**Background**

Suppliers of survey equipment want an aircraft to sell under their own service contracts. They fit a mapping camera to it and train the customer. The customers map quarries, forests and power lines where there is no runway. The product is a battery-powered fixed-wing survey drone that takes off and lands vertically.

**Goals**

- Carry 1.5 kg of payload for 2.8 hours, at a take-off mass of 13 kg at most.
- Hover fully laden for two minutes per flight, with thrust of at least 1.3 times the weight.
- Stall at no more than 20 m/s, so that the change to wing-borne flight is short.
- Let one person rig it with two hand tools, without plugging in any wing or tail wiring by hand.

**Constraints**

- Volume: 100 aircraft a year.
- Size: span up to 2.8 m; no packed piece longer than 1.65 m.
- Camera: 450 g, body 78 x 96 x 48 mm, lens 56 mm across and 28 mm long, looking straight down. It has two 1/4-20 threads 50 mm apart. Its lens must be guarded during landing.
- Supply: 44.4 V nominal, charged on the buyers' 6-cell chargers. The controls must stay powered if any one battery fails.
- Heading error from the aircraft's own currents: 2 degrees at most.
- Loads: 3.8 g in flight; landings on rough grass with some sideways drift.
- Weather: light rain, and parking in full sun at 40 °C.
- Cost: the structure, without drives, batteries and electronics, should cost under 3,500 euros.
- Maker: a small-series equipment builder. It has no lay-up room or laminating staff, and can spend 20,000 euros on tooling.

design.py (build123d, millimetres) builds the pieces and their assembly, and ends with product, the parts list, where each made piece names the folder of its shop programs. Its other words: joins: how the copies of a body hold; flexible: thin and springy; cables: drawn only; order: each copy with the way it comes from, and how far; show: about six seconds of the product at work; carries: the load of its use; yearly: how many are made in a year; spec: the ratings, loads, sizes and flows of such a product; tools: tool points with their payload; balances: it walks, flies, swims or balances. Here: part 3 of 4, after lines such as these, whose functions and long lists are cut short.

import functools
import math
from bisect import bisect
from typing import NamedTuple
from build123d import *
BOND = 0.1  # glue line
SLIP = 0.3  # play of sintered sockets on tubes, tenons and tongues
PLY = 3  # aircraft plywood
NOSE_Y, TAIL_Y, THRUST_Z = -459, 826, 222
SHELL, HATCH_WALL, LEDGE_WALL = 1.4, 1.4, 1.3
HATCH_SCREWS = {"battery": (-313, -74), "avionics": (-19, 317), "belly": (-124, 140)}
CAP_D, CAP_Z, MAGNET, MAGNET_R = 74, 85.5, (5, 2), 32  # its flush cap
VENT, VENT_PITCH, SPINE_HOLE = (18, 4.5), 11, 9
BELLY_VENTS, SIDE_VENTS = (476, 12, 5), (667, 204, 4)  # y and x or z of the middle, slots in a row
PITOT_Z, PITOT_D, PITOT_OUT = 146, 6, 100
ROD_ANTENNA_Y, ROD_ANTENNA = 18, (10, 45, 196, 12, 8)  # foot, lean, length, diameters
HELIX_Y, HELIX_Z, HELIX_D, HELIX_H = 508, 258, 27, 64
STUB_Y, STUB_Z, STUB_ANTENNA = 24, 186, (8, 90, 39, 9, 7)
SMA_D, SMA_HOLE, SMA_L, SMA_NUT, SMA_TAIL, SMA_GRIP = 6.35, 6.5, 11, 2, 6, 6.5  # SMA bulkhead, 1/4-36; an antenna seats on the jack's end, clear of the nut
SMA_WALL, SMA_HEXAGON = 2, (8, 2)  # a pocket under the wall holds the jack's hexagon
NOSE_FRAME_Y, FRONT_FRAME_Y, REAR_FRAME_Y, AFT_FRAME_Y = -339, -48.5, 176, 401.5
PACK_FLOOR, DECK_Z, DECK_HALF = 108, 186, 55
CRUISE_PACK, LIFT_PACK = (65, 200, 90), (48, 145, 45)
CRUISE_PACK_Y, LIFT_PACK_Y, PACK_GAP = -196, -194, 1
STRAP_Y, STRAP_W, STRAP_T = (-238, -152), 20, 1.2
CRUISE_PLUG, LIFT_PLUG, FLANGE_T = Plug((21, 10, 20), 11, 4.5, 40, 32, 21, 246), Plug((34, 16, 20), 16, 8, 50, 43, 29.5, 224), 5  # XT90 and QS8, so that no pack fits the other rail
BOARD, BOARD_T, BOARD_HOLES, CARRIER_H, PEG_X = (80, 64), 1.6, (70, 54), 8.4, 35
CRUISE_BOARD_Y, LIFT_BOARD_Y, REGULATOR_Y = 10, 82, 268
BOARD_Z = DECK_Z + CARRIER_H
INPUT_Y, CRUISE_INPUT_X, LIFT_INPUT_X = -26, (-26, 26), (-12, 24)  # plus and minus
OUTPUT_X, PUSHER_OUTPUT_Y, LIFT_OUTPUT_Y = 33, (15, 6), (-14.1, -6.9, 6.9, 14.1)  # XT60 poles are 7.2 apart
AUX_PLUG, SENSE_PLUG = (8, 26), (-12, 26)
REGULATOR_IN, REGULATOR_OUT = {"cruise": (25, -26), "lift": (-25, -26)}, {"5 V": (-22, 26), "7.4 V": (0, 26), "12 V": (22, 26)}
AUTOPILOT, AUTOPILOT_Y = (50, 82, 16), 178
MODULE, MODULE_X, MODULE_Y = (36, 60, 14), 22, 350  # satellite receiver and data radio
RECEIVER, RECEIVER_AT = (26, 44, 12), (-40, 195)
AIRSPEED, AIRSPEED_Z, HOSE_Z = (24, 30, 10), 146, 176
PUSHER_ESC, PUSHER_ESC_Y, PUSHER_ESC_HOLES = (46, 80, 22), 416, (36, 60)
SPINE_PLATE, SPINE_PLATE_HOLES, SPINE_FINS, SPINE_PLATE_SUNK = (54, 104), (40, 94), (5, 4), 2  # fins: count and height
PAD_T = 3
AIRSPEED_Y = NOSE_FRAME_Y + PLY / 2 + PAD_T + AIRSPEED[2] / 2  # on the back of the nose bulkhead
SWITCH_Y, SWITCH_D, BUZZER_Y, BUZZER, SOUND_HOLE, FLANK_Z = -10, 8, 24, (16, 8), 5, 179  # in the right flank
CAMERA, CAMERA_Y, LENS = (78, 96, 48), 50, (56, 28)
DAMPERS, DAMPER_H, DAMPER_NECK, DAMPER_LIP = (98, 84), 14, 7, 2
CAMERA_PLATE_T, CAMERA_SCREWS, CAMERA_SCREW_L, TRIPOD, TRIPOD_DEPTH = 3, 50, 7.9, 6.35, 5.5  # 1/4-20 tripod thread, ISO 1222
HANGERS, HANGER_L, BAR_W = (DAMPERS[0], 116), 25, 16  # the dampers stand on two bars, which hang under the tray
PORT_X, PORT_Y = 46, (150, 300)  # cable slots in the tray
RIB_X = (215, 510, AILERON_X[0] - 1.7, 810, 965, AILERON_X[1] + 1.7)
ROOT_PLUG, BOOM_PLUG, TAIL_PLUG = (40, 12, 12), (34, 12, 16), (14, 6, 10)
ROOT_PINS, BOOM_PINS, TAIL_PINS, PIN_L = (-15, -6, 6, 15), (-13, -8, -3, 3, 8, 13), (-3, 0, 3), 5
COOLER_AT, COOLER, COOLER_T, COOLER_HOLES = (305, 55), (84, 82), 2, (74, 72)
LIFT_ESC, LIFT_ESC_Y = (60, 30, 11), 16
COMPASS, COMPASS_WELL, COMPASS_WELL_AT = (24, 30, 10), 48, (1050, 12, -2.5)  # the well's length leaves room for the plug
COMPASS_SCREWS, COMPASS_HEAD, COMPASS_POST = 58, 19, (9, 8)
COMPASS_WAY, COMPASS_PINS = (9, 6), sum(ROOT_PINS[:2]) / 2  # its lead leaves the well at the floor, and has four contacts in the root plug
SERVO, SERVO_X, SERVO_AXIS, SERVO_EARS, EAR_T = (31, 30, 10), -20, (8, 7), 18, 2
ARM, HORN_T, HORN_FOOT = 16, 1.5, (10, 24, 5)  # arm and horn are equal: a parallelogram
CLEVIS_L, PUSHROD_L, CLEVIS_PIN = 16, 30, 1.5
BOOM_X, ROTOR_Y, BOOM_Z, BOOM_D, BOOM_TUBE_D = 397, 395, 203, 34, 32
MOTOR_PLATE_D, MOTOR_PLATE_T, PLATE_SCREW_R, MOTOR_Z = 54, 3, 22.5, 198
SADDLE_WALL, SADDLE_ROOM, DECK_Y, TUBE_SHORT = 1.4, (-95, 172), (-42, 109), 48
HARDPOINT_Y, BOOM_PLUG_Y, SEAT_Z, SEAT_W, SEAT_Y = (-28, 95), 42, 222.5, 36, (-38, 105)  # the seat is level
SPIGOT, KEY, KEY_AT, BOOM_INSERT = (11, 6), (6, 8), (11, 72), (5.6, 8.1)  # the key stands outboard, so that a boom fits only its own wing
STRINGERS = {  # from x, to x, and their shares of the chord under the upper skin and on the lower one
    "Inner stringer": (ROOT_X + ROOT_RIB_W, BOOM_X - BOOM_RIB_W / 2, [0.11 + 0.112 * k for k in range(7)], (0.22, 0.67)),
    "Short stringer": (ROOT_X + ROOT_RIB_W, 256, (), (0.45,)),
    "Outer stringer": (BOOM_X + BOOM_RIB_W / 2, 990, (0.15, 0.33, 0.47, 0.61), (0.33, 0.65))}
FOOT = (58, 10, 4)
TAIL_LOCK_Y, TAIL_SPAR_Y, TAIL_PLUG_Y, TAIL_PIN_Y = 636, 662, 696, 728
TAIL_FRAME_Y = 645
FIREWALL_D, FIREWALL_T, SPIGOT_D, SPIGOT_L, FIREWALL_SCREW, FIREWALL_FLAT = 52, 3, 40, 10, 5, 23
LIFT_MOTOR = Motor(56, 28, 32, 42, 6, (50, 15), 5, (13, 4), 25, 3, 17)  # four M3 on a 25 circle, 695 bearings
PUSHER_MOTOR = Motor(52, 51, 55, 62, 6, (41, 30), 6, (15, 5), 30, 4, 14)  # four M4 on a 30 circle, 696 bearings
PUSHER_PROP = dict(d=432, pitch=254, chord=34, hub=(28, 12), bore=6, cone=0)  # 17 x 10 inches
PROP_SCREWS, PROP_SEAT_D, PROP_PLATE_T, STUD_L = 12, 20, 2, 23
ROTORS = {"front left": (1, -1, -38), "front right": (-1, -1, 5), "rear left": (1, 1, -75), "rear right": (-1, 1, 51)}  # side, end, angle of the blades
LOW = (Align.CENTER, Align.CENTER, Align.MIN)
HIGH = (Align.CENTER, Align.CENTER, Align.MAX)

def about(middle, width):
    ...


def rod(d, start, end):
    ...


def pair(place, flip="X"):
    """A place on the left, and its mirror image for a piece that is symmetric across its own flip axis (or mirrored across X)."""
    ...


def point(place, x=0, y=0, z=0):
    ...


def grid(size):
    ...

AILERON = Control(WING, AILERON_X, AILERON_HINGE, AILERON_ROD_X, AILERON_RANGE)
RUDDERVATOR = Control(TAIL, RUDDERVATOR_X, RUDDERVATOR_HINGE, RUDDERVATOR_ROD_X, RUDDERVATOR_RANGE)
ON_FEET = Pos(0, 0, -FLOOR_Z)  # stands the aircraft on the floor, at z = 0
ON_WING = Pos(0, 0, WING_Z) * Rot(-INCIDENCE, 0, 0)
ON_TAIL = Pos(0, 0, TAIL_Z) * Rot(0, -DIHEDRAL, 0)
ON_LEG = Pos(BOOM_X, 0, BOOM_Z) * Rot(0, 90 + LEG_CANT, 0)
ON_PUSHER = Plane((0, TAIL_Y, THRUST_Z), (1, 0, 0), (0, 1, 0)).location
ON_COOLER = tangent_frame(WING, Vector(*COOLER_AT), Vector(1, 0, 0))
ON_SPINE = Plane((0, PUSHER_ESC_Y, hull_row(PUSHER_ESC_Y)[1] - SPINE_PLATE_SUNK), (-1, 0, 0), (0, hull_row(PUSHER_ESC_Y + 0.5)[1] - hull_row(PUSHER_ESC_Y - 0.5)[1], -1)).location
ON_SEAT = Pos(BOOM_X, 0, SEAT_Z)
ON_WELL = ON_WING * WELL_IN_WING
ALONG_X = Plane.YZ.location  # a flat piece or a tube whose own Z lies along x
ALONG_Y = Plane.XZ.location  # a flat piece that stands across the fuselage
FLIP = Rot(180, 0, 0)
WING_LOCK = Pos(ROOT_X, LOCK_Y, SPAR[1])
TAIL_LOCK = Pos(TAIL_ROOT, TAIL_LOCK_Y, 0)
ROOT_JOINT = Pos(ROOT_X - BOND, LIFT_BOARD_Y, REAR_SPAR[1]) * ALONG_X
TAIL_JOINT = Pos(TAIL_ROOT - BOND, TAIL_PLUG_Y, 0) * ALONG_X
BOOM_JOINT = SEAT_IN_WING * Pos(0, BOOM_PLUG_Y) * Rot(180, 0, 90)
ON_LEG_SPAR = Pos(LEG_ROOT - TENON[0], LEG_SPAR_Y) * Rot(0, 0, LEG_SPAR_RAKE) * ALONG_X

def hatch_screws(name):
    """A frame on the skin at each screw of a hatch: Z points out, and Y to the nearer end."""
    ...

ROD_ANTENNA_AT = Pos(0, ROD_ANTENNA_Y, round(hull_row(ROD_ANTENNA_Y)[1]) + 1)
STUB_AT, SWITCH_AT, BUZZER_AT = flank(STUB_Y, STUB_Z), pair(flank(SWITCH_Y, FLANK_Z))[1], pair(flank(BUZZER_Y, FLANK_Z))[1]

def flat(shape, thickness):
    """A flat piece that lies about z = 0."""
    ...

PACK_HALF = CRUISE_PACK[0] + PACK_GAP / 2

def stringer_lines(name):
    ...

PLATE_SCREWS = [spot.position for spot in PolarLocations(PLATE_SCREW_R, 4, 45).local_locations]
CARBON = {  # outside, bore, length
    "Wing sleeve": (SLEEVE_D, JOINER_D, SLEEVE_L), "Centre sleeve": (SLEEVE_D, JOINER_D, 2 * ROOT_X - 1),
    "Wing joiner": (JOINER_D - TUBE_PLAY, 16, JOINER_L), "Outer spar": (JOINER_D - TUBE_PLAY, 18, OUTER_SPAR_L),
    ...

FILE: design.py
def servo_case():
    """A thin wing servo about its shaft, which is X."""
    with BuildPart() as case:
        with Locations((SERVO_X, -SERVO_AXIS[0])):
            Box(*SERVO)
            fillet(case.edges().filter_by(Axis.X), 1.5)
            Box(8, 2 * SERVO_EARS + 6, EAR_T)
            with GridLocations(0, 2 * SERVO_EARS, 1, 2):
                Cylinder(1.2, 10, mode=Mode.SUBTRACT)
        with Locations(Pos(SERVO_X + SERVO[0] / 2, 0) * ALONG_X):
            Cylinder(2.53, 12, mode=Mode.SUBTRACT)
    return case.part


def servo_output():
    """The splined shaft with its arm."""
    with BuildPart() as output:
        with BuildSketch(Plane.YZ):
            Polygon((-3.5, 0), (-2.2, -ARM), (2.2, -ARM), (3.5, 0), align=None)
            Circle(3.5)
            with Locations((0, -ARM)):
                Circle(2.2)
                Circle((CLEVIS_PIN + 0.1) / 2, mode=Mode.SUBTRACT)
        extrude(amount=HORN_T / 2, both=True)
        with Locations(Pos(SERVO_X + SERVO[0] / 2, 0) * ALONG_X):
            Cylinder(2.5, 11.8)
            with Locations((0, 0, 0.1)):
                Cylinder(3.5, 4, align=LOW)
    return output.part


def clevis():
    """Its pin is X, and its thread points along Y."""
    with BuildPart() as fork:
        with BuildSketch(Plane.YZ):
            with Locations((CLEVIS_L / 4 - 0.5, 0)):
                RectangleRounded(CLEVIS_L / 2 + 4, 4, 1.5)
            Circle(CLEVIS_PIN / 2, mode=Mode.SUBTRACT)
        extrude(amount=2.5, both=True)
        Box(HORN_T + 0.3, CLEVIS_L - 2, 10, mode=Mode.SUBTRACT)
        add(rod(3.8, (0, CLEVIS_L / 2, 0), (0, CLEVIS_L, 0)))
        add(rod(2, (0, CLEVIS_L / 2, 0), (0, CLEVIS_L, 0)), mode=Mode.SUBTRACT)
    return fork.part


# ---------------------------------------------------------------- bought: electrics and payload

CONTACTS = {  # x, y, diameter
    "Root": (ROOT_PLUG, [*((x, 0, 3.5) for x in ROOT_PINS), *((x, y, 1) for x in (-1.5, 1.5) for y in (-3, 0, 3)), *((COMPASS_PINS + x, y, 1) for x, y in grid((3, 6)))]),
    "Boom": (BOOM_PLUG, [(x, 0, 3.5) for x in BOOM_PINS]),
    "Tail": (TAIL_PLUG, [(x, 0, 1) for x in TAIL_PINS]),
    **{name: (plug.body, [(x, 0, plug.contact) for x in about(0, plug.poles)]) for name, plug in (("Cruise", CRUISE_PLUG), ("Lift", LIFT_PLUG))}}


def connector(name, male):
    """One half of a connector: the one with the pins stands above z = 0, its pins pointing down, and the one with the sleeves, which is on the live side, below; both have lead-ins."""
    (width, high, deep), contacts = CONTACTS[name]
    with BuildPart() as half:
        with Locations((0, 0, BOND if male else 0)):
            Box(width, high, deep - BOND * male, align=LOW if male else HIGH)
        chamfer(half.edges().filter_by(Axis.Z), 0.8)
        for x, y, d in contacts:
            with Locations((x, y, BOND)):
                Cylinder(d / 2, PIN_L + (0 if male else 0.5), align=HIGH, mode=Mode.ADD if male else Mode.SUBTRACT)
        mouths = half.edges().filter_by(GeomType.CIRCLE).group_by(Axis.Z)
        chamfer(mouths[0], 0.3) if male else chamfer(mouths[-1], 0.6)
    return half.part


def panel_socket(name, plug):
    """Its flange lies behind the bulkhead, so that it comes out with its board."""
    pins = connector(name, male=True)
    with BuildPart() as socket:
        add(pins)
        with BuildSketch(Plane.XY.offset(PLY)):
            RectangleRounded(plug.flange, plug.body[1], 3)
            with GridLocations(plug.screws, 0, 2, 1):
                Circle(1.5, mode=Mode.SUBTRACT)
        extrude(amount=FLANGE_T)
    return socket.part


def case(size, corner=3):
    """A cased unit that stands on z = 0."""
    with BuildPart() as unit:
        Box(*size, align=LOW)
        fillet(unit.edges().filter_by(Axis.Z), corner)
        chamfer(unit.edges().group_by(Axis.Z)[-1], 0.8)
    return unit.part


def pack(size):
    with BuildPart() as cells:
        Box(*size, align=LOW)
        fillet(cells.edges().filter_by(Axis.Y), 3)
    return cells.part


def strap():
    """Runs under the tray and over both layers of packs."""
    shoulder, crown = PACK_FLOOR + CRUISE_PACK[2], PACK_FLOOR + CRUISE_PACK[2] + LIFT_PACK[2]
    half = [(PACK_HALF - 3, PACK_FLOOR), (PACK_HALF - 3, shoulder - 3), (LIFT_PACK[0] + PACK_GAP / 2 - 3, crown - 3)]
    with BuildSketch() as load:
        Polygon(*half, *((-x, z) for x, z in reversed(half)), align=None)
        offset(amount=3)
        with Locations((0, PACK_FLOOR)):
            Rectangle(2 * PACK_HALF, 2 * PLY)
    with BuildSketch() as band:
        add(load.sketch)
        offset(amount=STRAP_T)
        add(load.sketch, mode=Mode.SUBTRACT)
    return flat(band.sketch, STRAP_W)


def safety_switch():
    with BuildPart() as switch:
        Cylinder(SWITCH_D / 2, 11, align=HIGH)
        Cylinder(SWITCH_D / 2 + 1.5, 2, align=LOW)
        Cylinder(2.5, 5, align=LOW)
    return switch.part


def buzzer():
    with BuildPart() as can:
        Cylinder(BUZZER[0] / 2, BUZZER[1], align=LOW)
        with Locations((0, 0, BUZZER[1])):
            Cylinder(1.5, 4, mode=Mode.SUBTRACT)
    return can.part


def camera():
    """Hangs under z = 0 and looks down."""
    with BuildPart() as body:
        Box(*CAMERA, align=HIGH)
        fillet(body.edges().filter_by(Axis.Z), 6)
        with Locations((0, 0, -CAMERA[2])):
            Cylinder(LENS[0] / 2, LENS[1], align=HIGH)
        with Locations((0, 0, -CAMERA[2] - LENS[1])):
            Cone(LENS[0] / 2 - 4, 12, 5, align=LOW, mode=Mode.SUBTRACT)
        with GridLocations(0, CAMERA_SCREWS, 1, 2):
            Cylinder(TRIPOD / 2, TRIPOD_DEPTH, align=HIGH, mode=Mode.SUBTRACT)
    return body.part


def damper():
    """A hollow rubber ball, buttoned into the camera plate above z = 0 and into the bar that it stands on."""
    neck, lip, foot = DAMPER_NECK / 2, DAMPER_NECK / 2 + 1, -DAMPER_H - CAMERA_PLATE_T
    top, bottom = CAMERA_PLATE_T + DAMPER_LIP, foot - DAMPER_LIP
    with BuildPart() as ball:
        with BuildSketch(Plane.XZ):
            with BuildLine():
                Polyline((lip, 0), (neck, 0), (neck, CAMERA_PLATE_T), (lip, CAMERA_PLATE_T), (neck, top), (2, top), (2, bottom), (neck, bottom), (lip, foot), (neck, foot), (neck, -DAMPER_H), (lip, -DAMPER_H))
                ThreePointArc((lip, -DAMPER_H), (7.5, -DAMPER_H / 2), (lip, 0))
            make_face()
        revolve(axis=Axis.Z)
    return ball.part


def hanger():
    with BuildPart() as standoff:
        with BuildSketch():
            RegularPolygon(2.75, 6, major_radius=False, rotation=30)
        extrude(amount=HANGER_L)
        with Locations((0, 0, 0), (0, 0, HANGER_L)):
            Cylinder(1.5, 16, mode=Mode.SUBTRACT)
    return standoff.part


def pusher_controller():
    """Its heat sink is the face at z = 0."""
    body = case(PUSHER_ESC)
    with BuildPart() as controller:
        add(body)
        with GridLocations(*PUSHER_ESC_HOLES, 2, 2):
            Cylinder(1.5, 6, align=LOW, mode=Mode.SUBTRACT)
    return controller.part


PITOT_IN = 16


def pitot():
    """Points along +Z from the tip of the nose."""
    with BuildPart() as probe:
        with Locations((0, 0, -PITOT_IN)):
            Cylinder(PITOT_D / 2, PITOT_IN + PITOT_OUT, align=LOW)
        fillet(probe.edges().group_by(Axis.Z)[-1], 1.8)
        Cylinder(1, 400, mode=Mode.SUBTRACT)
        with Locations((0, 0, PITOT_OUT - 30)), PolarLocations(PITOT_D / 2, 4, 45):
            Cylinder(0.4, 2, rotation=(0, 90, 0), mode=Mode.SUBTRACT)  # static holes
    return probe.part


def sma_bulkhead():
    with BuildPart() as jack:
        with BuildSketch():
            RegularPolygon(SMA_HEXAGON[0] / 2, 6, major_radius=False)
        extrude(amount=-SMA_HEXAGON[1])
        Cylinder(SMA_D / 2, SMA_L, align=LOW)
        Cylinder(2, SMA_TAIL, align=HIGH)
    return jack.part


def whip(foot, lean, length, d, tip):
    """An antenna with a knuckle over an SMA thread; it leans toward -Y."""
    with BuildPart() as antenna:
        Cylinder(d / 2, foot, align=LOW)
        with Locations(Pos(0, 0, foot) * Rot(lean, 0, 0)):
            Sphere(d / 2 + 0.5, rotation=(0, 90, 30))
            Cone(d / 2 - 0.2, tip / 2, length, align=LOW)
        fillet(antenna.edges().filter_by(GeomType.CIRCLE).sort_by(Axis.Y)[0], tip / 3)
        Cylinder(SMA_D / 2, SMA_GRIP, align=LOW, mode=Mode.SUBTRACT)
    return antenna.part


def helix_antenna():
    with BuildPart() as antenna:
        with Locations((0, 0, -SMA_NUT)):
            Cylinder(HELIX_D / 2, HELIX_H, align=LOW)
        fillet(antenna.edges().group_by(Axis.Z)[-1], 5)
        Cylinder(5.5, SMA_NUT, align=HIGH, mode=Mode.SUBTRACT)
        Cylinder(SMA_D / 2, SMA_GRIP, align=LOW, mode=Mode.SUBTRACT)
    return antenna.part


# ---------------------------------------------------------------- where the copies stand: left first, then right

def pairs(places, flip="X"):
    """Places on the left, then their mirror images."""
    both = [pair(place, flip) for place in places]
    return [left for left, _ in both] + [right for _, right in both]


ON_WINGS, ON_TAILS, ON_LEGS = pair(ON_WING), pair(ON_TAIL), pair(ON_LEG, "Z")
SURFACES = {"left aileron": (ON_WING, AILERON, 0), "right aileron": (ON_WING, AILERON, 1), "left ruddervator": (ON_TAIL, RUDDERVATOR, 0), "right ruddervator": (ON_TAIL, RUDDERVATOR, 1)}


def on_surfaces(places, flip):
    """The copies that each of the four control surfaces has, from their places on a left panel."""
    return [pair(panel * place, flip)[side] for panel, control, side in SURFACES.values() for place in places(control)]


CLEVISES = on_surfaces(lambda c: [c.linkage * Pos(0, 0, -ARM), c.linkage * Pos(0, c.reach, -ARM) * FLIP], "X")
PODS = [Pos(side * BOOM_X, end * ROTOR_Y, BOOM_Z) * Rot(0, 0, 0 if end < 0 else 180) for side, end, _ in ROTORS.values()]
LIFT_BASES = [pod * Pos(0, 0, MOTOR_Z - BOOM_Z) for pod in PODS]
LIFT_BELLS = [Pos(side * BOOM_X, end * ROTOR_Y, MOTOR_Z) * Rot(0, 0, angle) for side, end, angle in ROTORS.values()]
LIFT_HUBS = [bell * Pos(0, 0, LIFT_MOTOR.seat) for bell in LIFT_BELLS]
PUSHER_BASE = ON_PUSHER * Pos(0, 0, FIREWALL_T)
PUSHER_HUB = PUSHER_BASE * Pos(0, 0, PUSHER_MOTOR.seat + PUSHER_PROP["hub"][1])
BOARDS = [Pos(0, y, DECK_Z) for y in (CRUISE_BOARD_Y, LIFT_BOARD_Y, REGULATOR_Y)]
CRUISE_JOINTS, LIFT_JOINTS = ([Pos(side * plug.x, FRONT_FRAME_Y - PLY / 2, plug.z) * ALONG_Y * FLIP for side in (1, -1)] for plug in (CRUISE_PLUG, LIFT_PLUG))
SOCKET_SCREWS = [joint * Pos(x, 0) * FLIP for joints, plug in ((CRUISE_JOINTS, CRUISE_PLUG), (LIFT_JOINTS, LIFT_PLUG)) for joint in joints for x in about(0, plug.screws)]
HATCH_POSTS = [place for name in HATCH_SCREWS for place in hatch_screws(name)]
LOCKS = [*pair(ON_WING * WING_LOCK, "Y"), *pair(ON_TAIL * TAIL_LOCK, "Y")]
HARDPOINTS = pairs([ON_SEAT * Pos(0, y, SPIGOT[1]) for y in HARDPOINT_Y])
PLATE_POSTS = [base * Pos(spot) for base in LIFT_BASES for spot in PLATE_SCREWS]
COOLER_POSTS = pairs([ON_WING * ON_COOLER * Pos(x, y) * FLIP for x, y in grid(COOLER_HOLES)]) + [ON_SPINE * Pos(x, y) * FLIP for x, y in grid(SPINE_PLATE_HOLES)]
LIFT_ESCS = [ON_COOLER * Pos(0, end * LIFT_ESC_Y, COOLER_T + BOND) for end in (-1, 1)]
ON_AUTOPILOT, ON_GNSS, ON_RADIO = Pos(0, AUTOPILOT_Y, DECK_Z), Pos(-MODULE_X, MODULE_Y, DECK_Z), Pos(MODULE_X, MODULE_Y, DECK_Z)
ON_RECEIVER, ON_PUSHER_ESC, ON_COMPASS = Pos(*RECEIVER_AT, DECK_Z), ON_SPINE * Pos(0, 0, COOLER_T), ON_WELL * Pos((COMPASS_WELL - COMPASS[0]) / 2 - SLIP, 0)
COMPASS_POSTS = [ON_WELL * Pos(x, 0) for x in about(0, COMPASS_SCREWS)]
ON_AIRSPEED = Pos(0, NOSE_FRAME_Y + PLY / 2, AIRSPEED_Z) * ALONG_Y * FLIP
PAD, PADDED = Pos(0, 0, PAD_T / 2), Pos(0, 0, PAD_T)
ON_HANGERS = [Pos(x, CAMERA_Y + y, DECK_Z - PLY - HANGER_L) for x, y in grid(HANGERS)]
ON_CAMERA = Pos(0, CAMERA_Y, DECK_Z - PLY - HANGER_L + DAMPER_H)
ON_DAMPERS = [ON_CAMERA * Pos(x, y) for x, y in grid(DAMPERS)]
HELIX_AT = Pos(0, HELIX_Y, HELIX_Z)
SMA_NUTS = [ROD_ANTENNA_AT, HELIX_AT, STUB_AT]
SMA_JACKS = [place * Pos(0, 0, -wall) for place, wall in zip(SMA_NUTS, (SMA_WALL, SMA_WALL, SHELL + BOND))]
ANTENNAS = [jack * Pos(0, 0, SMA_L - SMA_GRIP) for jack in SMA_JACKS]


def stringer_places(name):
    return pairs([ON_WING * Plane(a, b - a, (b - a).cross(Vector(0, 0, -side))).location for side, a, b in stringer_lines(name)], "Z")


def foot(panel):
    """A foot pad's place under the last section of a leg or the fin."""
    f = panel[-1]
    return Pos(f.x + FOOT[2] / 2, f.le + f.chord / 2, 0) * Rot(0, 90, 0)


# ---------------------------------------------------------------- cables

BEND = 3.3  # diameters
AWG = {8: 6.5, 12: 4.2, 14: 3.5, 16: 2.8}  # silicone wire, over the sheath
CORE, SIGNAL, MULTICORE, COAX, WHISKER, HOSE = 1.3, 2.6, 3, 2.5, 1.6, 3
BOARD_TOP, AUTOPILOT_TOP, MODULE_TOP = BOARD_Z + BOARD_T, DECK_Z + PAD_T + AUTOPILOT[2], DECK_Z + PAD_T + MODULE[2]
POLES, PHASES = ("red", "black", "black", "red"), ("red", "yellow", "black")


def lead(d, colour, *corners, sides=(1,)):
    """A cable through corners, which are rounded; sides (1, -1) gives its mirror image too."""
    cables = []
    for side in sides:
        points = [Vector(side * p.X, p.Y, p.Z) for p in map(Vector, corners)]
        ways = [(b - a).normalized() for a, b in zip(points, points[1:])]
        through = [(points[0], ways[0])]
        for corner, a, b in zip(points[1:], ways, ways[1:]):
            back = BEND * d * math.tan(math.radians(a.get_angle(b)) / 2)
            through += [(corner - a * back, a), (corner + b * back, b)]
        through.append((points[-1], ways[-1]))
        cables.append({"d": d, "finish": f"{colour} rubber", "through": [["airframe", standing(p), xyz(way, 4)] for p, way in through]})
    return cables


def xyz(v, digits=3):
    return [round(c, digits) for c in v]


def standing(v):
    """A point of the aircraft as it stands on the floor."""
    return xyz(v + ON_FEET.position)


def rise(x, y, z, top):
    """The start of a cable that leaves a board or a case upward."""
    return [(x, y, z), (x, y, top)]


def to_autopilot(x, y, top=218):
    return rise(x, AUTOPILOT_Y + y, AUTOPILOT_TOP, top)[::-1]


def off_board(y, spot, top):
    return rise(spot[0], y + spot[1], BOARD_TOP, top)


def in_wing(x, y, z):
    return point(ON_WING, x, y, z)


def battery_leads():
    """The packs' own leads lie in loops, so that the plugs can be pulled; behind the sockets a link puts each pair in series."""
    cables, front, shoulder = [], FRONT_FRAME_Y - PLY / 2, PACK_FLOOR + CRUISE_PACK[2]
    (plug, socket), cruise, lift, crown = about(front, 2 * LIFT_PLUG.body[2]), CRUISE_PLUG.z, LIFT_PLUG.z, shoulder + LIFT_PACK[2]
    cruise_poles, lift_poles = ([x for side in (-1, 1) for x in about(side * kind.x, kind.poles)] for kind in (CRUISE_PLUG, LIFT_PLUG))
    for x, lift_x, colour in zip(cruise_poles, lift_poles, ("red", "black") * 2):
        out, turn = (60, plug - 15) if abs(x) > CRUISE_PLUG.x else (54, plug - 21)
        out = math.copysign(out, x)
        cables += lead(AWG[12], colour, (x, plug, cruise), (x, turn, cruise), (out, turn, cruise), (out, plug - 50, cruise), (out, plug - 50, shoulder))
        cables += lead(AWG[8], colour, (lift_x, plug, lift), (lift_x, plug - 29, lift), (lift_x, plug - 29, crown + 24), (lift_x, LIFT_PACK_Y, crown + 24), (lift_x, LIFT_PACK_Y, crown))
    for k, colour in ((0, "red"), (-1, "black")):
        cables += lead(AWG[12], colour, *off_board(CRUISE_BOARD_Y, (CRUISE_INPUT_X[k], INPUT_Y), cruise), (cruise_poles[k], socket, cruise))
        cables += lead(AWG[8], colour, *off_board(LIFT_BOARD_Y, (LIFT_INPUT_X[k], INPUT_Y), lift), (lift_poles[k], 0, lift), (lift_poles[k], socket, lift))
    for d, (_, a, b, _), z in ((AWG[12], cruise_poles, cruise), (AWG[8], lift_poles, lift)):
        back = socket + BEND * d + 0.1
        cables += lead(d, "blue", (a, socket, z), (a, back, z), (b, back, z), (b, socket, z))
    return cables


def lift_leads():
    cables, both, root, boom = [], (1, -1), ON_WING * ROOT_JOINT, ON_WING * BOOM_JOINT

    def at_esc(k, x, y):
        return point(ON_WING * LIFT_ESCS[k], x, y, LIFT_ESC[2] / 2)

    def to_esc(k, contact, across, up=0):
        y = COOLER_AT[1] + (2 * k - 1) * LIFT_ESC_Y + across
        return [point(root, contact, up, ROOT_PLUG[2]), point(root, contact, up, 40), in_wing(RIB_X[0] - 15, y, 3.5 + up), in_wing(RIB_X[0] + 12, y, 3.5 + up),
                at_esc(k, -LIFT_ESC[0] / 2 - 18, across), at_esc(k, -LIFT_ESC[0] / 2, across)]

    for k, (contact, colour) in enumerate(zip(ROOT_PINS, POLES)):
        socket = point(root, contact, 0, -ROOT_PLUG[2])
        cables += lead(AWG[12], colour, *off_board(LIFT_BOARD_Y, (OUTPUT_X, LIFT_OUTPUT_Y[k]), socket.Z), socket, sides=both)
        cables += lead(AWG[12], colour, *to_esc(k // 2, contact, 12 * (k % 2) - 6), sides=both)
    for k in (0, 1):
        cables += lead(SIGNAL, "white", *to_esc(k, 3 * k - 1.5, 0, 3.5), sides=both)
    for k, contact in enumerate(BOOM_PINS):
        end, n = 2 * (k // 3) - 1, k % 3 - 1
        up = point(boom, -contact, 0, -BOOM_PLUG[2] - 9.5)
        cables += lead(AWG[16], PHASES[k % 3], at_esc(k // 3, LIFT_ESC[0] / 2, 8 * n), at_esc(k // 3, LIFT_ESC[0] / 2 + 14, 8 * n), up - Vector(20, 0, 0), up, point(boom, -contact, 0, -BOOM_PLUG[2]), sides=both)
        x, z = BOOM_X + 3.2 * n, MOTOR_Z + LIFT_MOTOR.base / 2
        cables += lead(AWG[16], PHASES[k % 3], point(boom, -contact, 0, BOOM_PLUG[2]), point(boom, -contact, -3.2 * n, BOOM_PLUG[2] + 12), (x, DECK_Y[k // 3], z - 2), (x, end * (ROTOR_Y - 70), z),
                       (x, end * (ROTOR_Y - LIFT_MOTOR.d / 2 + 2), z), sides=both)
    return cables


def pusher_leads():
    def at_esc(x, end, out=0):
        return point(ON_PUSHER_ESC, -x, end * (PUSHER_ESC[1] / 2 + out), PUSHER_ESC[2] / 2)

    cables, windings = [], TAIL_Y + FIREWALL_T + (PUSHER_MOTOR.base + PUSHER_MOTOR.bell - PUSHER_MOTOR.stator[1] - 5) / 2
    for n, contact, colour in zip((-1, 1), PUSHER_OUTPUT_Y, ("black", "red")):
        x = PORT_X + 2.3 * n
        cables += lead(AWG[12], colour, *off_board(CRUISE_BOARD_Y, (OUTPUT_X, contact), 211), (x, 52, 211), (x, 200, 208), (x, 328 + 2 * n, 208), at_esc(14 + 3.5 * n, -1, 16 - 2 * n), at_esc(14 + 3.5 * n, -1))
    for n, colour in zip((-1, 0, 1), PHASES):
        x, up = 1.9 * n, 2.2 - 3.3 * abs(n)
        cables += lead(AWG[14], colour, at_esc(10 + 5 * n, 1), at_esc(10 + 5 * n, 1, 56), (x, TAIL_FRAME_Y - 25, 230 + up), (x, TAIL_Y - 80, 230 + up), (x, TAIL_Y - 35, THRUST_Z + PUSHER_MOTOR.vent + up),
                       (x, windings, THRUST_Z + PUSHER_MOTOR.vent + up))
    return cables + lead(SIGNAL, "white", at_esc(0, -1), at_esc(0, -1, 30), (6, 250, 232), *to_autopilot(6, 24, 232))


def servo_leads():
    both, root, tail = (1, -1), ON_WING * ROOT_JOINT, ON_TAIL * TAIL_JOINT

    def to_servo(bay, back):
        return [point(bay, SERVO_X - SERVO[0] / 2 - x, -4, SERVO_AXIS[1] + 1) for x in (back, 0)]

    def three_cores(*corners):
        return [core for n, colour in zip((-1, 0, 1), ("brown", "red", "orange")) for core in lead(CORE, colour, *(p + Vector(0, n * (CORE + 0.1), 0) for p in corners), sides=both)]

    return [*lead(MULTICORE, "grey", *to_autopilot(20, -35, 220)[::-1], (22, LIFT_BOARD_Y, 220), point(root, 0, 0, -52), point(root, 0, 0, -ROOT_PLUG[2]), sides=both),
            *three_cores(point(root, 0, -3.5, ROOT_PLUG[2]), point(root, 0, -3.5, 34), in_wing(RIB_X[0] - 15, 25, -0.5), in_wing(RIB_X[0] + 15, 25, 0), in_wing(RIB_X[0] + 50, 25, 8),
                         in_wing(RIB_X[2] + 10, 25, 6), *to_servo(ON_WING * AILERON.bay, 32)),
            *lead(SIGNAL, "orange", *to_autopilot(20, 35, 220)[::-1], (PORT_X - 3, 240, 220), (PORT_X + 2, 335, 224), (34, AFT_FRAME_Y, 212), (32, 470, 214), (12, TAIL_FRAME_Y - 20, 232), (12, TAIL_PLUG_Y - 18, 232), point(tail, 0, 0, -39),
                  point(tail, 0, 0, -TAIL_PLUG[2]), sides=both),
            *three_cores(point(tail, 0, 0, TAIL_PLUG[2]), point(tail, 0, 0, TAIL_PLUG[2] + 5), *to_servo(ON_TAIL * RUDDERVATOR.bay, 20))]


def compass_leads():
    """5 V and the CAN bus in two shielded twisted pairs: to the left root socket, and on from its plug through the ribs' windows, above the servo's lead."""
    root, side, high, low = ON_WING * ROOT_JOINT * Pos(COMPASS_PINS, 3), -COMPASS[0] / 2, PAD_T + COMPASS[2] / 2, COMPASS_WAY[1] / 2
    return [*lead(SIGNAL, "grey", *to_autopilot(20, -26, 226)[::-1], (17, 120, 228), point(root, z=-83), point(root, z=-ROOT_PLUG[2])),
            *lead(SIGNAL, "grey", point(root, z=ROOT_PLUG[2]), point(root, z=34), in_wing(RIB_X[0] - 15, 25, 11), in_wing(RIB_X[4] + 25, 25, 6),
                  point(ON_WELL, -COMPASS_WELL / 2 - 12, 0, low), point(ON_WELL, -COMPASS_WELL / 2 + 6, 0, low), point(ON_COMPASS, side - 8, 0, high), point(ON_COMPASS, side, 0, high))]

def avionics_leads():
    module, camera_z, receiver_z = MODULE_Y - MODULE[1] / 2 + 6, ON_CAMERA.position.Z - CAMERA[2] / 2, DECK_Z + PAD_T + RECEIVER[2] / 2
    camera_y, receiver_y = CAMERA_Y + CAMERA[1] / 2, RECEIVER_AT[1] + RECEIVER[1] / 2
    cables = [
        *lead(MULTICORE, "red", *off_board(CRUISE_BOARD_Y, AUX_PLUG, 216), (2, 70, 224), (2, 125, 224), (12, 160, 226), *off_board(REGULATOR_Y, REGULATOR_IN["cruise"], 228)[::-1]),
        *lead(MULTICORE, "red", *off_board(LIFT_BOARD_Y, AUX_PLUG, 216), (10, 135, 216), (-8, 175, 234), *off_board(REGULATOR_Y, REGULATOR_IN["lift"], 234)[::-1]),
        *lead(SIGNAL, "grey", *off_board(CRUISE_BOARD_Y, SENSE_PLUG, 208), (-3, 48, 210), (-3, 72, 224), *to_autopilot(-4, -35, 224)),
        *lead(SIGNAL, "grey", *off_board(LIFT_BOARD_Y, SENSE_PLUG, 216), *to_autopilot(-12, -35, 216)),
        *lead(MULTICORE, "red", *off_board(REGULATOR_Y, REGULATOR_OUT["5 V"], 222), *to_autopilot(-10, 35, 222)),
        *lead(MULTICORE, "red", *off_board(REGULATOR_Y, REGULATOR_OUT["7.4 V"], 222), *to_autopilot(0, 35, 222)),
        *lead(SIGNAL, "red", *off_board(REGULATOR_Y, REGULATOR_OUT["12 V"], 216), *rise(MODULE_X - 4, module, MODULE_TOP, 216)[::-1]),
        *lead(SIGNAL, "red", *off_board(REGULATOR_Y, REGULATOR_OUT["12 V"], 230), (-PORT_X + 3, 190, 227), (-PORT_X + 3, PORT_Y[0] + 10, 215), (-PORT_X + 3, PORT_Y[0] + 4, camera_z), (-28, camera_y + 20, camera_z), (-28, camera_y, camera_z)),
        *lead(SIGNAL, "grey", (-20, camera_y, camera_z), (-20, camera_y + 20, camera_z - 8), (-PORT_X + 3, PORT_Y[0] - 6, camera_z), (-PORT_X + 3, PORT_Y[0] - 6, 215), *to_autopilot(-20, -26, 215)),
        *lead(SIGNAL, "grey", *rise(MODULE_X - 12, module, MODULE_TOP, 219), *to_autopilot(10, 35, 219)),
        *lead(SIGNAL, "grey", *rise(8 - MODULE_X, module, MODULE_TOP, 224), *to_autopilot(-6, 24, 224)),
        *lead(SIGNAL, "grey", *rise(RECEIVER_AT[0], AUTOPILOT_Y + 24, receiver_z + RECEIVER[2] / 2, 214), *to_autopilot(-20, 24, 214)),
        *lead(SIGNAL, "grey", (0, AIRSPEED_Y, AIRSPEED_Z - AIRSPEED[1] / 2), (0, AIRSPEED_Y, 92), (0, FRONT_FRAME_Y - 30, 88), (-20, FRONT_FRAME_Y + 12, 88), (-64, -20, 130), (-64, 10, 170), (-64, 115, 170),
              (-PORT_X - 2, PORT_Y[0], 170), (-PORT_X - 2, PORT_Y[0], 220), *to_autopilot(-20, -16, 220)),
        *lead(SIGNAL, "grey", point(SWITCH_AT, z=-11), (-66, SWITCH_Y, FLANK_Z), (-66, 132, 211), (-46, 166, 212), *to_autopilot(-20, 2, 216)),
        *lead(SIGNAL, "black", point(BUZZER_AT, z=-SHELL - BUZZER[1]), (-71, BUZZER_Y, FLANK_Z), (-71, 134, 205), (-48, 170, 208), *to_autopilot(-20, 14, 216)),
        *lead(COAX, "black", *rise(MODULE_X + 4, module, MODULE_TOP, 234), (10, 150, 254), *rise(0, ROD_ANTENNA_Y, point(SMA_JACKS[0]).Z - SMA_TAIL, 260)[::-1]),
        *lead(COAX, "black", *rise(MODULE_X + 12, module, MODULE_TOP, 224), (50, 200, 222), (50, 162, 213), (68, 140, 208), (68, STUB_Y, STUB_Z), point(SMA_JACKS[2], z=-SMA_TAIL)),
        *lead(COAX, "black", (-MODULE_X, MODULE_Y + MODULE[1] / 2, MODULE_TOP - 7), (-MODULE_X, AFT_FRAME_Y + 20, MODULE_TOP - 7), (0, HELIX_Y, 220), point(SMA_JACKS[1], z=-SMA_TAIL))]
    vent = -BELLY_VENTS[1] - 5
    for n in (0, 1):
        x, y, low = -PORT_X - 3 * n, BELLY_VENTS[0] - VENT_PITCH * (1 + n), DECK_Z - 14 - 3 * n
        cables += lead(WHISKER, "black", (x, receiver_y, receiver_z), (x, PORT_Y[1], receiver_z), (x, PORT_Y[1], low), (x + 18, AFT_FRAME_Y, low), (vent, y, low), (vent, y, 135), (vent, y + 52 - 14 * n, 70))
        x, inner = 3.2 * n - 1.6, NOSE_Y + PITOT_IN
        cables += lead(HOSE, "white", (x, inner, PITOT_Z), (x, inner + 25, PITOT_Z), (2 * x, AIRSPEED_Y - 35, HOSE_Z), (2 * x, AIRSPEED_Y, HOSE_Z), (2 * x, AIRSPEED_Y, AIRSPEED_Z + AIRSPEED[1] / 2))
    return cables


# ---------------------------------------------------------------- the product

WHITE = "#f1f0ea paint"
SIDES = ("left", "right")
LIFT_UNIT = "brushless outrunner motor 5015, 260 KV, 44.4 V 40 A"
PUSHER_UNIT = "brushless outrunner motor 4130, 230 KV, 44.4 V 65 A, leads through the base, knurled propeller seat"
SERVO_UNIT = "thin wing servo 30 x 10, coreless, metal gears, potentiometer, 7.4 V, 0.9 N m"
RIBS = ("Inner rib", "Middle rib", "Aileron root rib", "Servo rib", "Outer rib", "Tip rib")


def made(material, finish, *names, **words):
    return {name: {"folder": name.lower().replace(" ", "_"), "material": material, "finish": finish, **words} for name in names}


def handed(*names):
    return [f"{name} {side}" for name in names for side in SIDES]


def unit(name, material, finish, grams, *threads):
    return {"bought": name, "material": material, "finish": finish, "grams": grams, **({"threads": list(threads)} if threads else {})}


def thread(male, d, start, end, pitch=None):
    return {"male": male, "d": d, "pitch": pitch or {2: 0.4, 3: 0.5, 4: 0.7, 6: 1, SMA_D: 0.706}[d], "from": xyz(start), "to": xyz(end)}


def flange_threads(plug):
    return [thread(False, 3, (x, 0, PLY), (x, 0, PLY + FLANGE_T)) for x in about(0, plug.screws)]


def bolt_circle(m):
    return [spot.position for spot in PolarLocations(m.circle / 2, 4, 45).local_locations]


def motor_pieces(name, sold_as, m, grams, *seat):
    base, stator, bearing, bell, cap = grams
    return {f"{name} base": unit(sold_as, "aluminium", "#1c1c1e paint", base, *(thread(False, m.thread, p, p + Vector(0, 0, m.base)) for p in bolt_circle(m))),
            f"{name} stator": unit(sold_as, "copper", "copper", stator), f"{name} bearing": unit(sold_as, "steel", "steel", bearing),
            f"{name} bell": unit(sold_as, "steel", "#1c1c1e paint", bell), f"{name} cap": unit(sold_as, "aluminium", "aluminium" if m is LIFT_MOTOR else "#1c1c1e paint", cap, *seat)}


def copies(name, first, count=1):
    return [f"{name}-{k}" for k in range(first, first + count)]


def nth(name, k, each=1):
    """The copies of a piece that belong to the k-th side, rotor or surface, counted from 0."""
    return copies(name, k * each + 1, each)


def toward(place, x=0, y=0, z=0):
    return xyz(point(place, x, y, z) - place.position, 5)


def put(names, way=None, travel=40):
    names = names.split(", ") if isinstance(names, str) else names
    return {"put": [n if n[0] == "@" or n[-1].isdigit() else n + "-1" for n in names], **({"from": list(way), "travel": travel} if way else {})}


def led(names, *moves):
    """A step with several straight moves, from its place outward."""
    return {**put(names), "path": [list(move) for move in moves]}


def group(name, way, travel, *steps):
    return [{"group": name, "steps": list(steps)}, put("@" + name, way, travel)]


UP, DOWN, FORE, AFT, LEFT, RIGHT = (0, 0, 1), (0, 0, -1), (0, -1, 0), (0, 1, 0), (1, 0, 0), (-1, 0, 0)
MOTOR_PARTS = ("base", "stator", "bell", "cap")


def motor_copies(name, k):
    return [*(f"{name} {part}-{k + 1}" for part in MOTOR_PARTS), *nth(f"{name} bearing", k, 2)]


def lift_prop(k):
    return f"{'Clockwise' if k in (0, 3) else 'Anticlockwise'} propeller-{1 + k // 2}"


def flap_names(k):
    return [f"{name} {SIDES[k % 2]}-1" for name in (("Aileron root", "Aileron") if k < 2 else ("Ruddervator",))]


def strip_name(k):
    return f"{'Aileron' if k < 2 else 'Ruddervator'} hinge strip-{1 + k % 2}"


def frame_steps():
    return [put("Avionics tray"), put("Longeron-1", LEFT), put("Longeron-2", RIGHT), put("Rear bulkhead", DOWN, 160), put("Aft bulkhead", AFT), put("Front bulkhead", FORE),
            *group("pack floor", FORE, 40, put("Battery tray"), put(copies("Tray girder", 1, 2), DOWN)), put("Nose bulkhead", FORE), put("Brow strip", UP), put("Chin strip", DOWN),
            put(copies("Pack stop", 1, 2), UP, 200), put("Belly door frame", DOWN, 120),
            put(copies("Camera hanger", 1, 4), DOWN, 120), put(copies("Hanger screw", 1, 4), UP, 110), put("Sensor pad-1", AFT), put("Airspeed sensor", AFT),
            put(copies("Board carrier", 1, 3), UP, 110), put("Autopilot pad, Module pad-1, Module pad-2, Sensor pad-2", UP, 110),
            put("Cruise board, Distribution board, Regulator board", UP, 110), put(copies("Board screw", 1, 12), UP, 110),
            put(copies("Battery socket", 1, 2) + copies("Lift socket", 1, 2), AFT, 30), put(copies("Socket screw", 1, 8), FORE),
            put("Autopilot, Satellite receiver, Data radio, Control receiver", UP, 110)]


def fuselage_steps():
    spine = toward(ON_SPINE, z=-1)
    steps = [put("Fuselage shell left"), put("Battery hatch frame, Avionics hatch frame, Tail frame, Nose cap, Controller bay, Vent grille, Belly strip", RIGHT, 220),
             *group("frame", RIGHT, 220, *frame_steps()), put("Fuselage shell right", RIGHT, 220), put(nth("Cooler insert", 2, 4), spine),
             *group("pusher controller", spine, 60, put("Spine plate"), put("Pusher controller", [-c for c in spine]), put(nth("Cooler screw", 3, 4), spine)), put(nth("Cooler screw", 2, 4), spine),
             put(copies("Hatch insert", 1, 4), UP, 60), put(copies("Hatch insert", 5, 2), DOWN, 60), put("Centre sleeve, Rear centre sleeve", LEFT, 220), put("Fin spar", DOWN, 170), put("Fin", DOWN, 220), put("Foot pad-3", DOWN)]
    for k, side in enumerate(SIDES):
        out, slant = (LEFT, RIGHT)[k], toward(ON_TAILS[k], 1 - 2 * k)
        steps += [put(f"Root fairing {side}", out, 70), put(nth("Root socket", k), out), put(f"Tail stub {side}", slant, 70), put(nth("Tail socket", k), slant), put(nth("Tail spar", k) + nth("Tail pin", k), slant, 200)]
    return [*steps, put("Pitot tube", FORE), led("Antenna jack-3", toward(STUB_AT, z=-20), (0, 0, -220)), put("Antenna nut-3", toward(STUB_AT, z=1)), led("Buzzer", (16, 0, 0), (0, 0, -220)),
            put("Safety switch", toward(SWITCH_AT, z=1)),
            *group("satellite antenna", UP, 60, put("Antenna pedestal"), put("Antenna jack-2", DOWN), put("Antenna nut-2", UP)),
            *group("pusher drive", AFT, 60, put("Firewall"), put("Lead bush", AFT), put(motor_copies("Pusher motor", 0), AFT), put(copies("Pusher screw", 1, 4), FORE)), put("Firewall screw-1", LEFT), put("Firewall screw-2", RIGHT)]


def surface_steps(k):
    """Hinges one surface, and fits its servo, cover and pushrod."""
    panel, control, side = list(SURFACES.values())[k]
    bay, hinge, linkage = (pair(panel * place)[side] for place in (control.bay, control.hinge, control.linkage))
    below, rod_name = toward(bay, z=-1), f"pushrod {k + 1}"
    flap_steps = [put(flap_names(k)[:1]), *([put(flap_names(k)[1:], toward(hinge, x=1 - 2 * side))] if k < 2 else []), put(nth("Horn", k), toward(linkage, z=-1))]
    return [{"group": f"surface {k + 1}", "steps": flap_steps}, led(f"@surface {k + 1}", toward(hinge, y=8), toward(pair(panel)[side], y=90)),
            put(nth("Servo case", k) + nth("Servo arm", k), below),
            put(nth("Servo screw", k, 2), below), put(nth("Servo cover", k), below), put(nth("Cover screw", k, 4), below),
            *group(rod_name, toward(linkage, z=-1), 40, put(nth("Pushrod", k)), *(put(f"{name}-{2 * k + n}", toward(linkage, y=2 * n - 3)) for name in ("Pushrod nut", "Clevis") for n in (1, 2))),
            put(nth("Clevis pin", k, 2), toward(linkage, x=1), 12)]


def stringers(k, side):
    """The copies of one wing on its upper (1) or lower (-1) skin."""
    return [copy for name in STRINGERS for copy, (on, _, _) in zip(nth(name, k, len(stringer_lines(name))), stringer_lines(name)) if on == side]


def compass_steps(up):
    """Closes the left wing with the skin that carries the compass's frame, and fits the compass from outside."""
    return [*group("left upper skin", up, 90, put("Upper skin left"), put("Compass frame", DOWN)), put(copies("Compass insert", 1, 2), UP),
            put("Sensor pad-3", UP), put("Compass", UP), put("Compass cover", UP), put(copies("Compass screw", 1, 2), UP)]


def wing_steps(k):
    """The frame is built first, and sets its own ribs; the boom's seat then places it in the lower skin."""
    side, inboard, outboard, up, down = SIDES[k], (RIGHT, LEFT)[k], (LEFT, RIGHT)[k], toward(ON_WING, z=1), toward(ON_WING, z=-1)
    cooler, ribs = toward(pair(ON_WING * ON_COOLER)[k], z=-1), [f"{rib}-{k + 1}" for rib in RIBS]
    frame = [put(f"Boom rib {side}"), put(nth("Wing sleeve", k) + nth("Rear sleeve", k), inboard, 480), put(nth("Rear buffer", k), inboard, 320),
             put(nth("Joiner buffer", k), outboard, 120), put(nth("Outer spar", k), outboard, 120), put(ribs[1:5], outboard, 520),
             put(ribs[:1], inboard, 140), put(stringers(k, 1), up), put(stringers(k, -1), down), put(f"Root rib {side}", inboard)]
    return [put(f"Lower skin {side}"), put([f"Cooler frame {side}", f"Servo frame {side}"], up, 80), *group(f"{side} wing frame", up, 80, *frame), put([strip_name(k), ribs[5]], up, 80),
            put(nth("Hinge web", k), up, 80), put(nth("Lock tongue", k) + nth("Root plug", k), inboard),
            put(nth("Hardpoint", k, 2), UP, 60), put(nth("Boom socket", k), DOWN), *([put(f"Upper skin {side}", up, 90)] if k else compass_steps(up)), *surface_steps(k), put(nth("Cooler insert", k, 4), cooler),
            *group(f"{side} controllers", cooler, 40, put(nth("Cooling plate", k)), put(nth("Lift controller", k, 2), [-c for c in cooler])), put(nth("Cooler screw", k, 4), cooler)]


def tail_steps(k):
    hinge = pair(ON_TAIL * RUDDERVATOR.hinge)[k]
    return [put(f"Tail panel {SIDES[k]}"), put(nth("Lock tongue", k + 2) + nth("Tail plug", k), toward(ON_TAILS[k], 2 * k - 1)), led(strip_name(k + 2), toward(hinge, y=8), toward(ON_TAILS[k], y=90)), *surface_steps(k + 2)]


def boom_steps(k):
    leg, spar, pods = pair(ON_LEG, "Y")[k], pair(ON_LEG * ON_LEG_SPAR)[k], (k, k + 2)
    return [put(f"Saddle {SIDES[k]}"), put(nth("Boom tube", k), FORE, 580), put(nth("Boom insert", k, 2) + nth("Boom plug", k) + nth("Boom dowel", k), UP),
            put(nth("Front arm", k), FORE, 210), put(nth("Rear arm", k), AFT, 160),
            *group(f"{SIDES[k]} leg", toward(leg, x=1), 60, put(nth("Leg", k)), put(nth("Leg spar", k), toward(spar, z=-1), 140), put(nth("Leg insert", k), toward(leg, z=1)), put(nth("Foot pad", k), toward(leg, x=1))),
            put(nth("Leg screw", k), toward(leg, z=1)),
            *(step for n in pods for step in (put(nth("Pod insert", n, 4), UP), put(nth("Motor plate", n), UP), put(nth("Plate screw", n, 4), UP),
                                              put(motor_copies("Lift motor", n), UP, 60), put(nth("Motor screw", n, 4), DOWN)))]


def order():
    steps = [*fuselage_steps(), put("Wing joiner, Rear joiner", LEFT, 620)]
    for k, side in enumerate(SIDES):
        steps += [*group(f"{side} wing", (LEFT, RIGHT)[k], 400, *wing_steps(k)), put(nth("Lock screw", k), toward(ON_WING, z=1)),
                  *group(f"{side} tail", toward(ON_TAILS[k], 1 - 2 * k), 160, *tail_steps(k)), put(nth("Lock screw", k + 2), toward(ON_TAILS[k], z=1)),
                  *group(f"{side} boom", DOWN, 90, *boom_steps(k)), put(nth("Boom screw", k, 2), UP, 60)]
    steps += [*group("camera mount", DOWN, 160, put("Camera plate"), put(copies("Damper", 1, 4), DOWN), put(copies("Camera bar", 1, 2), DOWN), put("Camera", DOWN, 80), put(copies("Camera screw", 1, 2), UP)),
              put(copies("Hanger screw", 5, 4), DOWN, 120),
              *group("door", DOWN, 120, put("Belly door"), put("Camera window", UP, 100), put(copies("Door magnet", 1, 2), DOWN)), put(copies("Hatch screw", 5, 2), DOWN),
              *group("cap", DOWN, 40, put("Port cap"), put(copies("Door magnet", 3, 2), UP))]
    steps += [led(nth("Cruise pack", k), (0, 0, 210)) for k in (0, 1)]
    steps += [led(copies("Lift pack", 1, 2), (0, 0, 120)), {**put(copies("Battery strap", 1, 2)), "in_place": "tied"}, *(led(copies(name, 1, 2), (0, -28, 0), (0, 0, 110)) for name in ("Lift plug", "Battery plug")),
              put("Battery hatch", UP, 120), *group("top hatch", UP, 80, put("Avionics hatch"), put("Antenna jack-1", DOWN), put("Antenna nut-1", UP)), put(copies("Hatch screw", 1, 4), UP),
              put("Rod antenna, Helix antenna", UP), put("Stub antenna", toward(STUB_AT, z=1))]
    return [*steps, put([lift_prop(k) for k in range(4)], UP), put(copies("Propeller plate", 1, 4), UP), put(copies("Propeller screw", 1, 8), UP),
            put("Pusher propeller", AFT), put("Propeller washer", AFT), put("Propeller nut", AFT)]


def joins():
    found = []

    def join(kind, one, others):
        found.extend([put(one)["put"][0], other, kind] for other in put(others)["put"])

    join("glue", "Fuselage shell left", "Fuselage shell right")
    join("glue", "Avionics tray", ["Longeron-1", "Longeron-2", *copies("Board carrier", 1, 3), "Autopilot pad", *copies("Module pad", 1, 2), "Sensor pad-2"])
    join("glue", "Front bulkhead", "Battery tray, Belly door frame")
    join("glue", "Nose bulkhead", "Brow strip, Chin strip")
    join("glue", "Battery tray", ["Nose bulkhead", *copies("Pack stop", 1, 2), *copies("Tray girder", 1, 2)])
    for pad, on in (("Autopilot pad", "Autopilot"), ("Module pad-1", "Satellite receiver"), ("Module pad-2", "Data radio"), ("Sensor pad-3", "Compass, Compass frame"), ("Sensor pad-1", "Airspeed sensor, Nose bulkhead"),
                    ("Sensor pad-2", "Control receiver"), ("Nose cap", "Pitot tube"), ("Fin spar", "Fin, Tail frame"), ("Fin", "Foot pad-3"), ("Fuselage shell right", "Safety switch, Buzzer"), ("Fuselage shell left", "Antenna jack-3"), ("Firewall", "Lead bush")):
        join("glue", pad, on)
    join("glue", "Belly door", ["Camera window", *nth("Door magnet", 0, 2)])
    join("glue", "Port cap", nth("Door magnet", 1, 2))
    join("press", "Controller bay", nth("Cooler insert", 2, 4))
    join("glue", "Compass frame", "Upper skin left, Lower skin left")
    join("press", "Compass frame", copies("Compass insert", 1, 2))
    for k, side in enumerate(SIDES):
        n = k + 1
        join("glue", f"Longeron-{n}", "Front bulkhead, Rear bulkhead, Aft bulkhead, Centre sleeve, Rear centre sleeve")
        join("glue", f"Tray girder-{n}", "Nose bulkhead, Front bulkhead")
        join("glue", f"Fuselage shell {side}", "Nose bulkhead, Front bulkhead, Rear bulkhead, Aft bulkhead, Battery hatch frame, Avionics hatch frame, Belly door frame, Tail frame, Nose cap, Fin, Antenna pedestal, "
                                               f"Brow strip, Chin strip, Belly strip, Vent grille, Controller bay, Root fairing {side}, Tail stub {side}")
        join("glue", f"Root fairing {side}", f"Centre sleeve, Rear centre sleeve, Root socket-{n}")
        join("glue", f"Tail stub {side}", f"Tail spar-{n}, Tail pin-{n}, Tail socket-{n}")
        join("glue", "Tail frame", f"Tail spar-{n}, Tail pin-{n}")
        ribs = [f"Root rib {side}", f"Boom rib {side}", *(f"{rib}-{n}" for rib in RIBS)]
        join("glue", f"Lower skin {side}", [*ribs, *stringers(k, -1), f"Upper skin {side}", f"Cooler frame {side}", f"Servo frame {side}", strip_name(k)])
        join("glue", f"Upper skin {side}", [*ribs, *stringers(k, 1), f"Hinge web-{n}"])
        join("glue", f"Hinge web-{n}", strip_name(k))
        join("glue", f"Wing sleeve-{n}", f"Boom rib {side}, Outer spar-{n}")
        join("glue", f"Outer spar-{n}", f"Joiner buffer-{n}")
        join("glue", f"Boom rib {side}", f"Rear sleeve-{n}, Rear buffer-{n}")
        join("glue", f"Root rib {side}", f"Lock tongue-{n}, Root plug-{n}")
        join("glue", f"Boom rib {side}", [*nth("Hardpoint", k, 2), f"Boom socket-{n}"])
        join("glue", f"Cooling plate-{n}", nth("Lift controller", k, 2))
        join("press", f"Cooler frame {side}", nth("Cooler insert", k, 4))
        join("glue", f"Tail panel {side}", [f"Lock tongue-{n + 2}", f"Tail plug-{n}", strip_name(k + 2)])
        join("glue", f"Saddle {side}", f"Boom tube-{n}, Boom dowel-{n}, Boom plug-{n}")
        join("press", f"Saddle {side}", nth("Boom insert", k, 2))
        join("glue", f"Boom tube-{n}", f"Front arm-{n}, Rear arm-{n}")
        join("press", f"Front arm-{n}", nth("Pod insert", k, 4))
        join("press", f"Rear arm-{n}", nth("Pod insert", k + 2, 4))
        join("glue", f"Leg-{n}", f"Foot pad-{n}, Leg spar-{n}")
        join("press", f"Leg-{n}", f"Leg insert-{n}")
        join("tie", f"Battery strap-{n}", ["Battery tray", *copies("Cruise pack", 1, 2), *copies("Lift pack", 1, 2)])
        join("press", f"Battery plug-{n}", f"Battery socket-{n}")
        join("press", f"Lift plug-{n}", f"Lift socket-{n}")
    for k, frame in enumerate(("Battery hatch frame", "Avionics hatch frame", "Belly door frame")):
        join("press", frame, nth("Hatch insert", k, 2))
    for k in range(4):
        join("glue", flap_names(k)[0], [f"Horn-{k + 1}", *flap_names(k)[1:]])
        join("glue", strip_name(k), flap_names(k))
        join("snap", f"Damper-{k + 1}", f"Camera bar-{k % 2 + 1}, Camera plate")
    for k in range(8):
        join("press", f"Clevis-{k + 1}", f"Clevis pin-{k + 1}")
    return found


def mechanism():
    """Five rotors, and four parallelograms of servo arm, pushrod and control surface."""
    bodies, joints, loops, drives = {"airframe": []}, [], [], []
    for k, (name, (side, end, _)) in enumerate(ROTORS.items()):
        name += " rotor"
        bodies[name] = [f"Lift motor bell-{k + 1}", f"Lift motor cap-{k + 1}", lift_prop(k), f"Propeller plate-{k + 1}", *nth("Propeller screw", k, 2)]
        joints.append({"name": name, "type": "hinge", "on": "airframe", "moves": name, "at": standing(point(LIFT_BELLS[k], z=LIFT_MOTOR.bell / 2)), "axis": [0, 0, side * end]})
        drives.append({"joint": name, "by": [f"Lift motor stator-{k + 1}", f"Lift motor bell-{k + 1}"], "rated": 0.9, "peak": 1.4, "speed": 55800})
    bodies["pusher"] = ["Pusher motor bell-1", "Pusher motor cap-1", "Pusher propeller-1", "Propeller washer-1", "Propeller nut-1"]
    joints.append({"name": "pusher", "type": "hinge", "on": "airframe", "moves": "pusher", "at": standing(point(PUSHER_BASE, z=PUSHER_MOTOR.bell / 2)), "axis": list(AFT)})  # its drag tightens the nut, which is done up to 4 N m
    drives.append({"joint": "pusher", "by": ["Pusher motor stator-1", "Pusher motor bell-1"], "rated": 1.5, "peak": 2.6, "speed": 51000})
    for k, (name, (panel, control, side)) in enumerate(SURFACES.items()):
        linkage, arm, link, travel = pair(panel * control.linkage)[side], f"{name} servo", f"{name} pushrod", [-control.travel, control.travel]
        axis = toward(linkage, x=1)
        bodies.update({name: [*flap_names(k), f"Horn-{k + 1}"], arm: nth("Servo arm", k), link: [*nth("Pushrod", k), *nth("Pushrod nut", k, 2), *nth("Clevis", k, 2), *nth("Clevis pin", k, 2)]})
        joints += [{"name": arm, "type": "hinge", "on": "airframe", "moves": arm, "at": standing(linkage.position), "axis": axis, "range": travel},
                   {"name": link, "type": "hinge", "on": arm, "moves": link, "at": standing(point(linkage, z=-ARM)), "axis": axis},
                   {"name": name, "type": "hinge", "on": "airframe", "moves": name, "at": standing(point(linkage, y=control.reach)), "axis": axis, "range": travel, "flexes": strip_name(k)}]
        loops.append({"between": [link, name], "at": standing(point(linkage, 0, control.reach, -ARM)), "axis": axis})
        drives.append({"joint": arm, "by": [f"Servo case-{k + 1}", f"Servo arm-{k + 1}"], "rated": 0.3, "peak": 0.9, "speed": 545})
    bodies["port cap"] = ["Port cap-1", *copies("Door magnet", 3, 2)]
    joints.append({"name": "port cap", "type": "slide", "on": "airframe", "moves": "port cap", "at": standing(Vector(0, CAMERA_Y, CAP_Z)), "axis": list(DOWN), "range": [0, 60], "loose": True})  # held by its magnets
    return {"bodies": bodies, "joints": joints, "loops": loops, "drives": drives}


def flight(lift, pusher, roll=0, pitch=0, yaw=0, seconds=1):
    move = {**{f"{name} rotor": 360 * lift for name in ROTORS}, "pusher": 360 * pusher}
    for name, share in zip(SURFACES, (roll, -roll, pitch + yaw, pitch - yaw)):
        move[f"{name} servo"] = share * SURFACES[name][1].travel
    return {"move": move, "seconds": seconds, "steady": True}


SMA_THREAD = thread(False, SMA_D, (0, 0, 0), (0, 0, SMA_GRIP))

product = {
    "name": "VTOL fixed-wing survey drone",
    "yearly": 100,
    "balances": True,  # it flies
    "pieces": {
        **made("ASA", WHITE, *handed("Fuselage shell", "Upper skin", "Lower skin")),
        **made("ASA", "#f1f0ea plastic", *STRINGERS),
        **made("PA12", WHITE, "Battery hatch", "Avionics hatch", "Belly door", "Port cap", "Controller bay", "Vent grille", "Nose cap", "Fin", "Antenna pedestal", "Front arm", "Rear arm", "Leg", "Compass frame", "Compass cover",
               *handed("Root fairing", "Tail stub", "Tail panel", "Aileron", "Aileron root", "Ruddervator", "Saddle")),
        **made("PA12", "#8a8b8c plastic", "Battery hatch frame", "Avionics hatch frame", "Belly door frame", "Tail frame", "Brow strip", "Chin strip", "Belly strip", "Board carrier",
               *handed("Root rib", "Boom rib", "Cooler frame", "Servo frame")),
        **made("plywood", "plywood", "Nose bulkhead", "Front bulkhead", "Rear bulkhead", "Aft bulkhead", "Longeron", "Avionics tray", "Battery tray", "Tray girder", "Pack stop", "Hinge web", *RIBS),
        **made("phenolic laminate", "#26272a plastic", "Servo cover", "Horn", "Motor plate", "Camera plate", "Camera bar"),
        **made("aluminium 6061-T6", "black anodised aluminium", "Cooling plate", "Spine plate", "Firewall"),
        **made("aluminium 6061-T6", "aluminium", "Hardpoint", "Lock tongue"),
        **made("rubber", "#d9d8d2 rubber", "Foot pad"),
        **made("foam", "dark grey foam", "Autopilot pad", "Module pad", "Sensor pad", "Joiner buffer", "Rear buffer"),
        **made("fabric", "#c9b24a fabric", "Aileron hinge strip", "Ruddervator hinge strip", flexible=True),  # aramid
        **made("FR4", "green", "Distribution board", "Cruise board", "Regulator board"),
        **{name: unit(f"carbon fibre tube {d:g} x {bore:g} x {length:g}", "carbon fibre", "#1e1e20 plastic", round(1.55e-3 * math.pi / 4 * (d * d - bore * bore) * length, 1)) for name, (d, bore, length) in CARBON.items()},
        "Leg spar": unit("carbon fibre rod 6 x 125", "carbon fibre", "#1e1e20 plastic", 5.5),
        **motor_pieces("Lift motor", LIFT_UNIT, LIFT_MOTOR, (24, 102, 2, 56, 14), *(thread(False, 3, (x, 0, LIFT_MOTOR.seat), (x, 0, LIFT_MOTOR.seat - 8)) for x in about(0, PROP_SCREWS))),
        **motor_pieces("Pusher motor", PUSHER_UNIT, PUSHER_MOTOR, (36, 226, 4, 116, 24), thread(True, 6, (0, 0, PUSHER_MOTOR.seat + PUSHER_PROP["hub"][1] - 1), (0, 0, PUSHER_MOTOR.seat + STUD_L))),
        "Clockwise propeller": unit("carbon propeller 16 x 5.4, clockwise", "carbon fibre", "#1e1e20 plastic", 26),
        "Anticlockwise propeller": unit("carbon propeller 16 x 5.4, anticlockwise", "carbon fibre", "#1e1e20 plastic", 26),
        "Propeller plate": unit("propeller clamp plate, two holes 12 apart", "aluminium", "aluminium", 1.5),
        "Pusher propeller": unit("propeller 17 x 10, clockwise, glass-filled nylon", "PA6-GF30", "#151516 plastic", 62),
        "Propeller washer": unit("large or penny washer ISO7093 M6, 18 x 1.6, zinc steel", "zinc steel", "zinc steel", 2.8),
        "Lift controller": unit("brushless speed controller 12S 60 A, sensorless", "aluminium", "#202024 plastic", 45),
        "Pusher controller": unit("brushless speed controller 12S 115 A, sensorless, with brake", "aluminium", "#202024 plastic", 110,
                                  *(thread(False, 3, (x, y, 0), (x, y, 6)) for x, y in grid(PUSHER_ESC_HOLES))),
        "Servo case": unit(SERVO_UNIT, "aluminium", "#a3222a paint", 24), "Servo arm": unit(SERVO_UNIT, "aluminium", "#1c1c1e paint", 2),
        "Clevis": unit("clevis M2", "steel", "blackened steel", 1, thread(False, 2, (0, CLEVIS_L, 0), (0, CLEVIS_L / 2, 0))),
        "Cruise pack": unit("lithium-ion battery 6S 22.2 V 25 Ah with protection board and thermistor", "lithium cells", "#2a4f9c plastic", 2400),
        "Lift pack": unit("lithium polymer battery 6S 22.2 V 5.3 Ah 45 C with balance lead", "lithium cells", "#303236 plastic", 650),
        "Battery strap": {**unit("hook-and-loop strap 20 x 650", "fabric", "black fabric", 8), "flexible": True},
        "Battery plug": unit("XT90-S anti-spark plug, female contacts, 90 A", "PA6", "#e2b714 plastic", 8),
        "Battery socket": unit("XT90E flanged socket, male contacts, 90 A", "PA6", "#e2b714 plastic", 11, *flange_threads(CRUISE_PLUG)),
        "Lift plug": unit("QS8-S anti-spark plug, female contacts, 180 A", "PA6", "#151516 plastic", 20),
        "Lift socket": unit("QS8 flanged socket, male contacts, 180 A", "PA6", "#151516 plastic", 22, *flange_threads(LIFT_PLUG)),
        **{f"{name} {half}": unit(f"blind-mate {half}, {poles}", "PA6", "#1f6b3a plastic", grams)
           for name, poles, grams in (("Root", "4 poles 60 A and 10 signal", 9), ("Boom", "6 poles 40 A", 9), ("Tail", "3 poles 5 A", 1)) for half in ("plug", "socket")},
        "Autopilot": unit("autopilot 5 V 2.5 W with inertial sensors and barometer, 14 outputs", "aluminium", "#d9681c plastic", 75),
        "Compass": unit("remote compass 5 V, CAN bus", "ABS", "#202024 plastic", 8),
        "Compass screw": {"bought": "ISO10642 M3x8", "material": "stainless steel 316", "finish": "stainless steel"},  # A4, which isn't magnetic
        "Satellite receiver": unit("RTK satellite receiver 5 V 0.5 W", "aluminium", "#303236 plastic", 35), "Data radio": unit("data and video radio 12 V 4 W", "aluminium", "aluminium", 50),
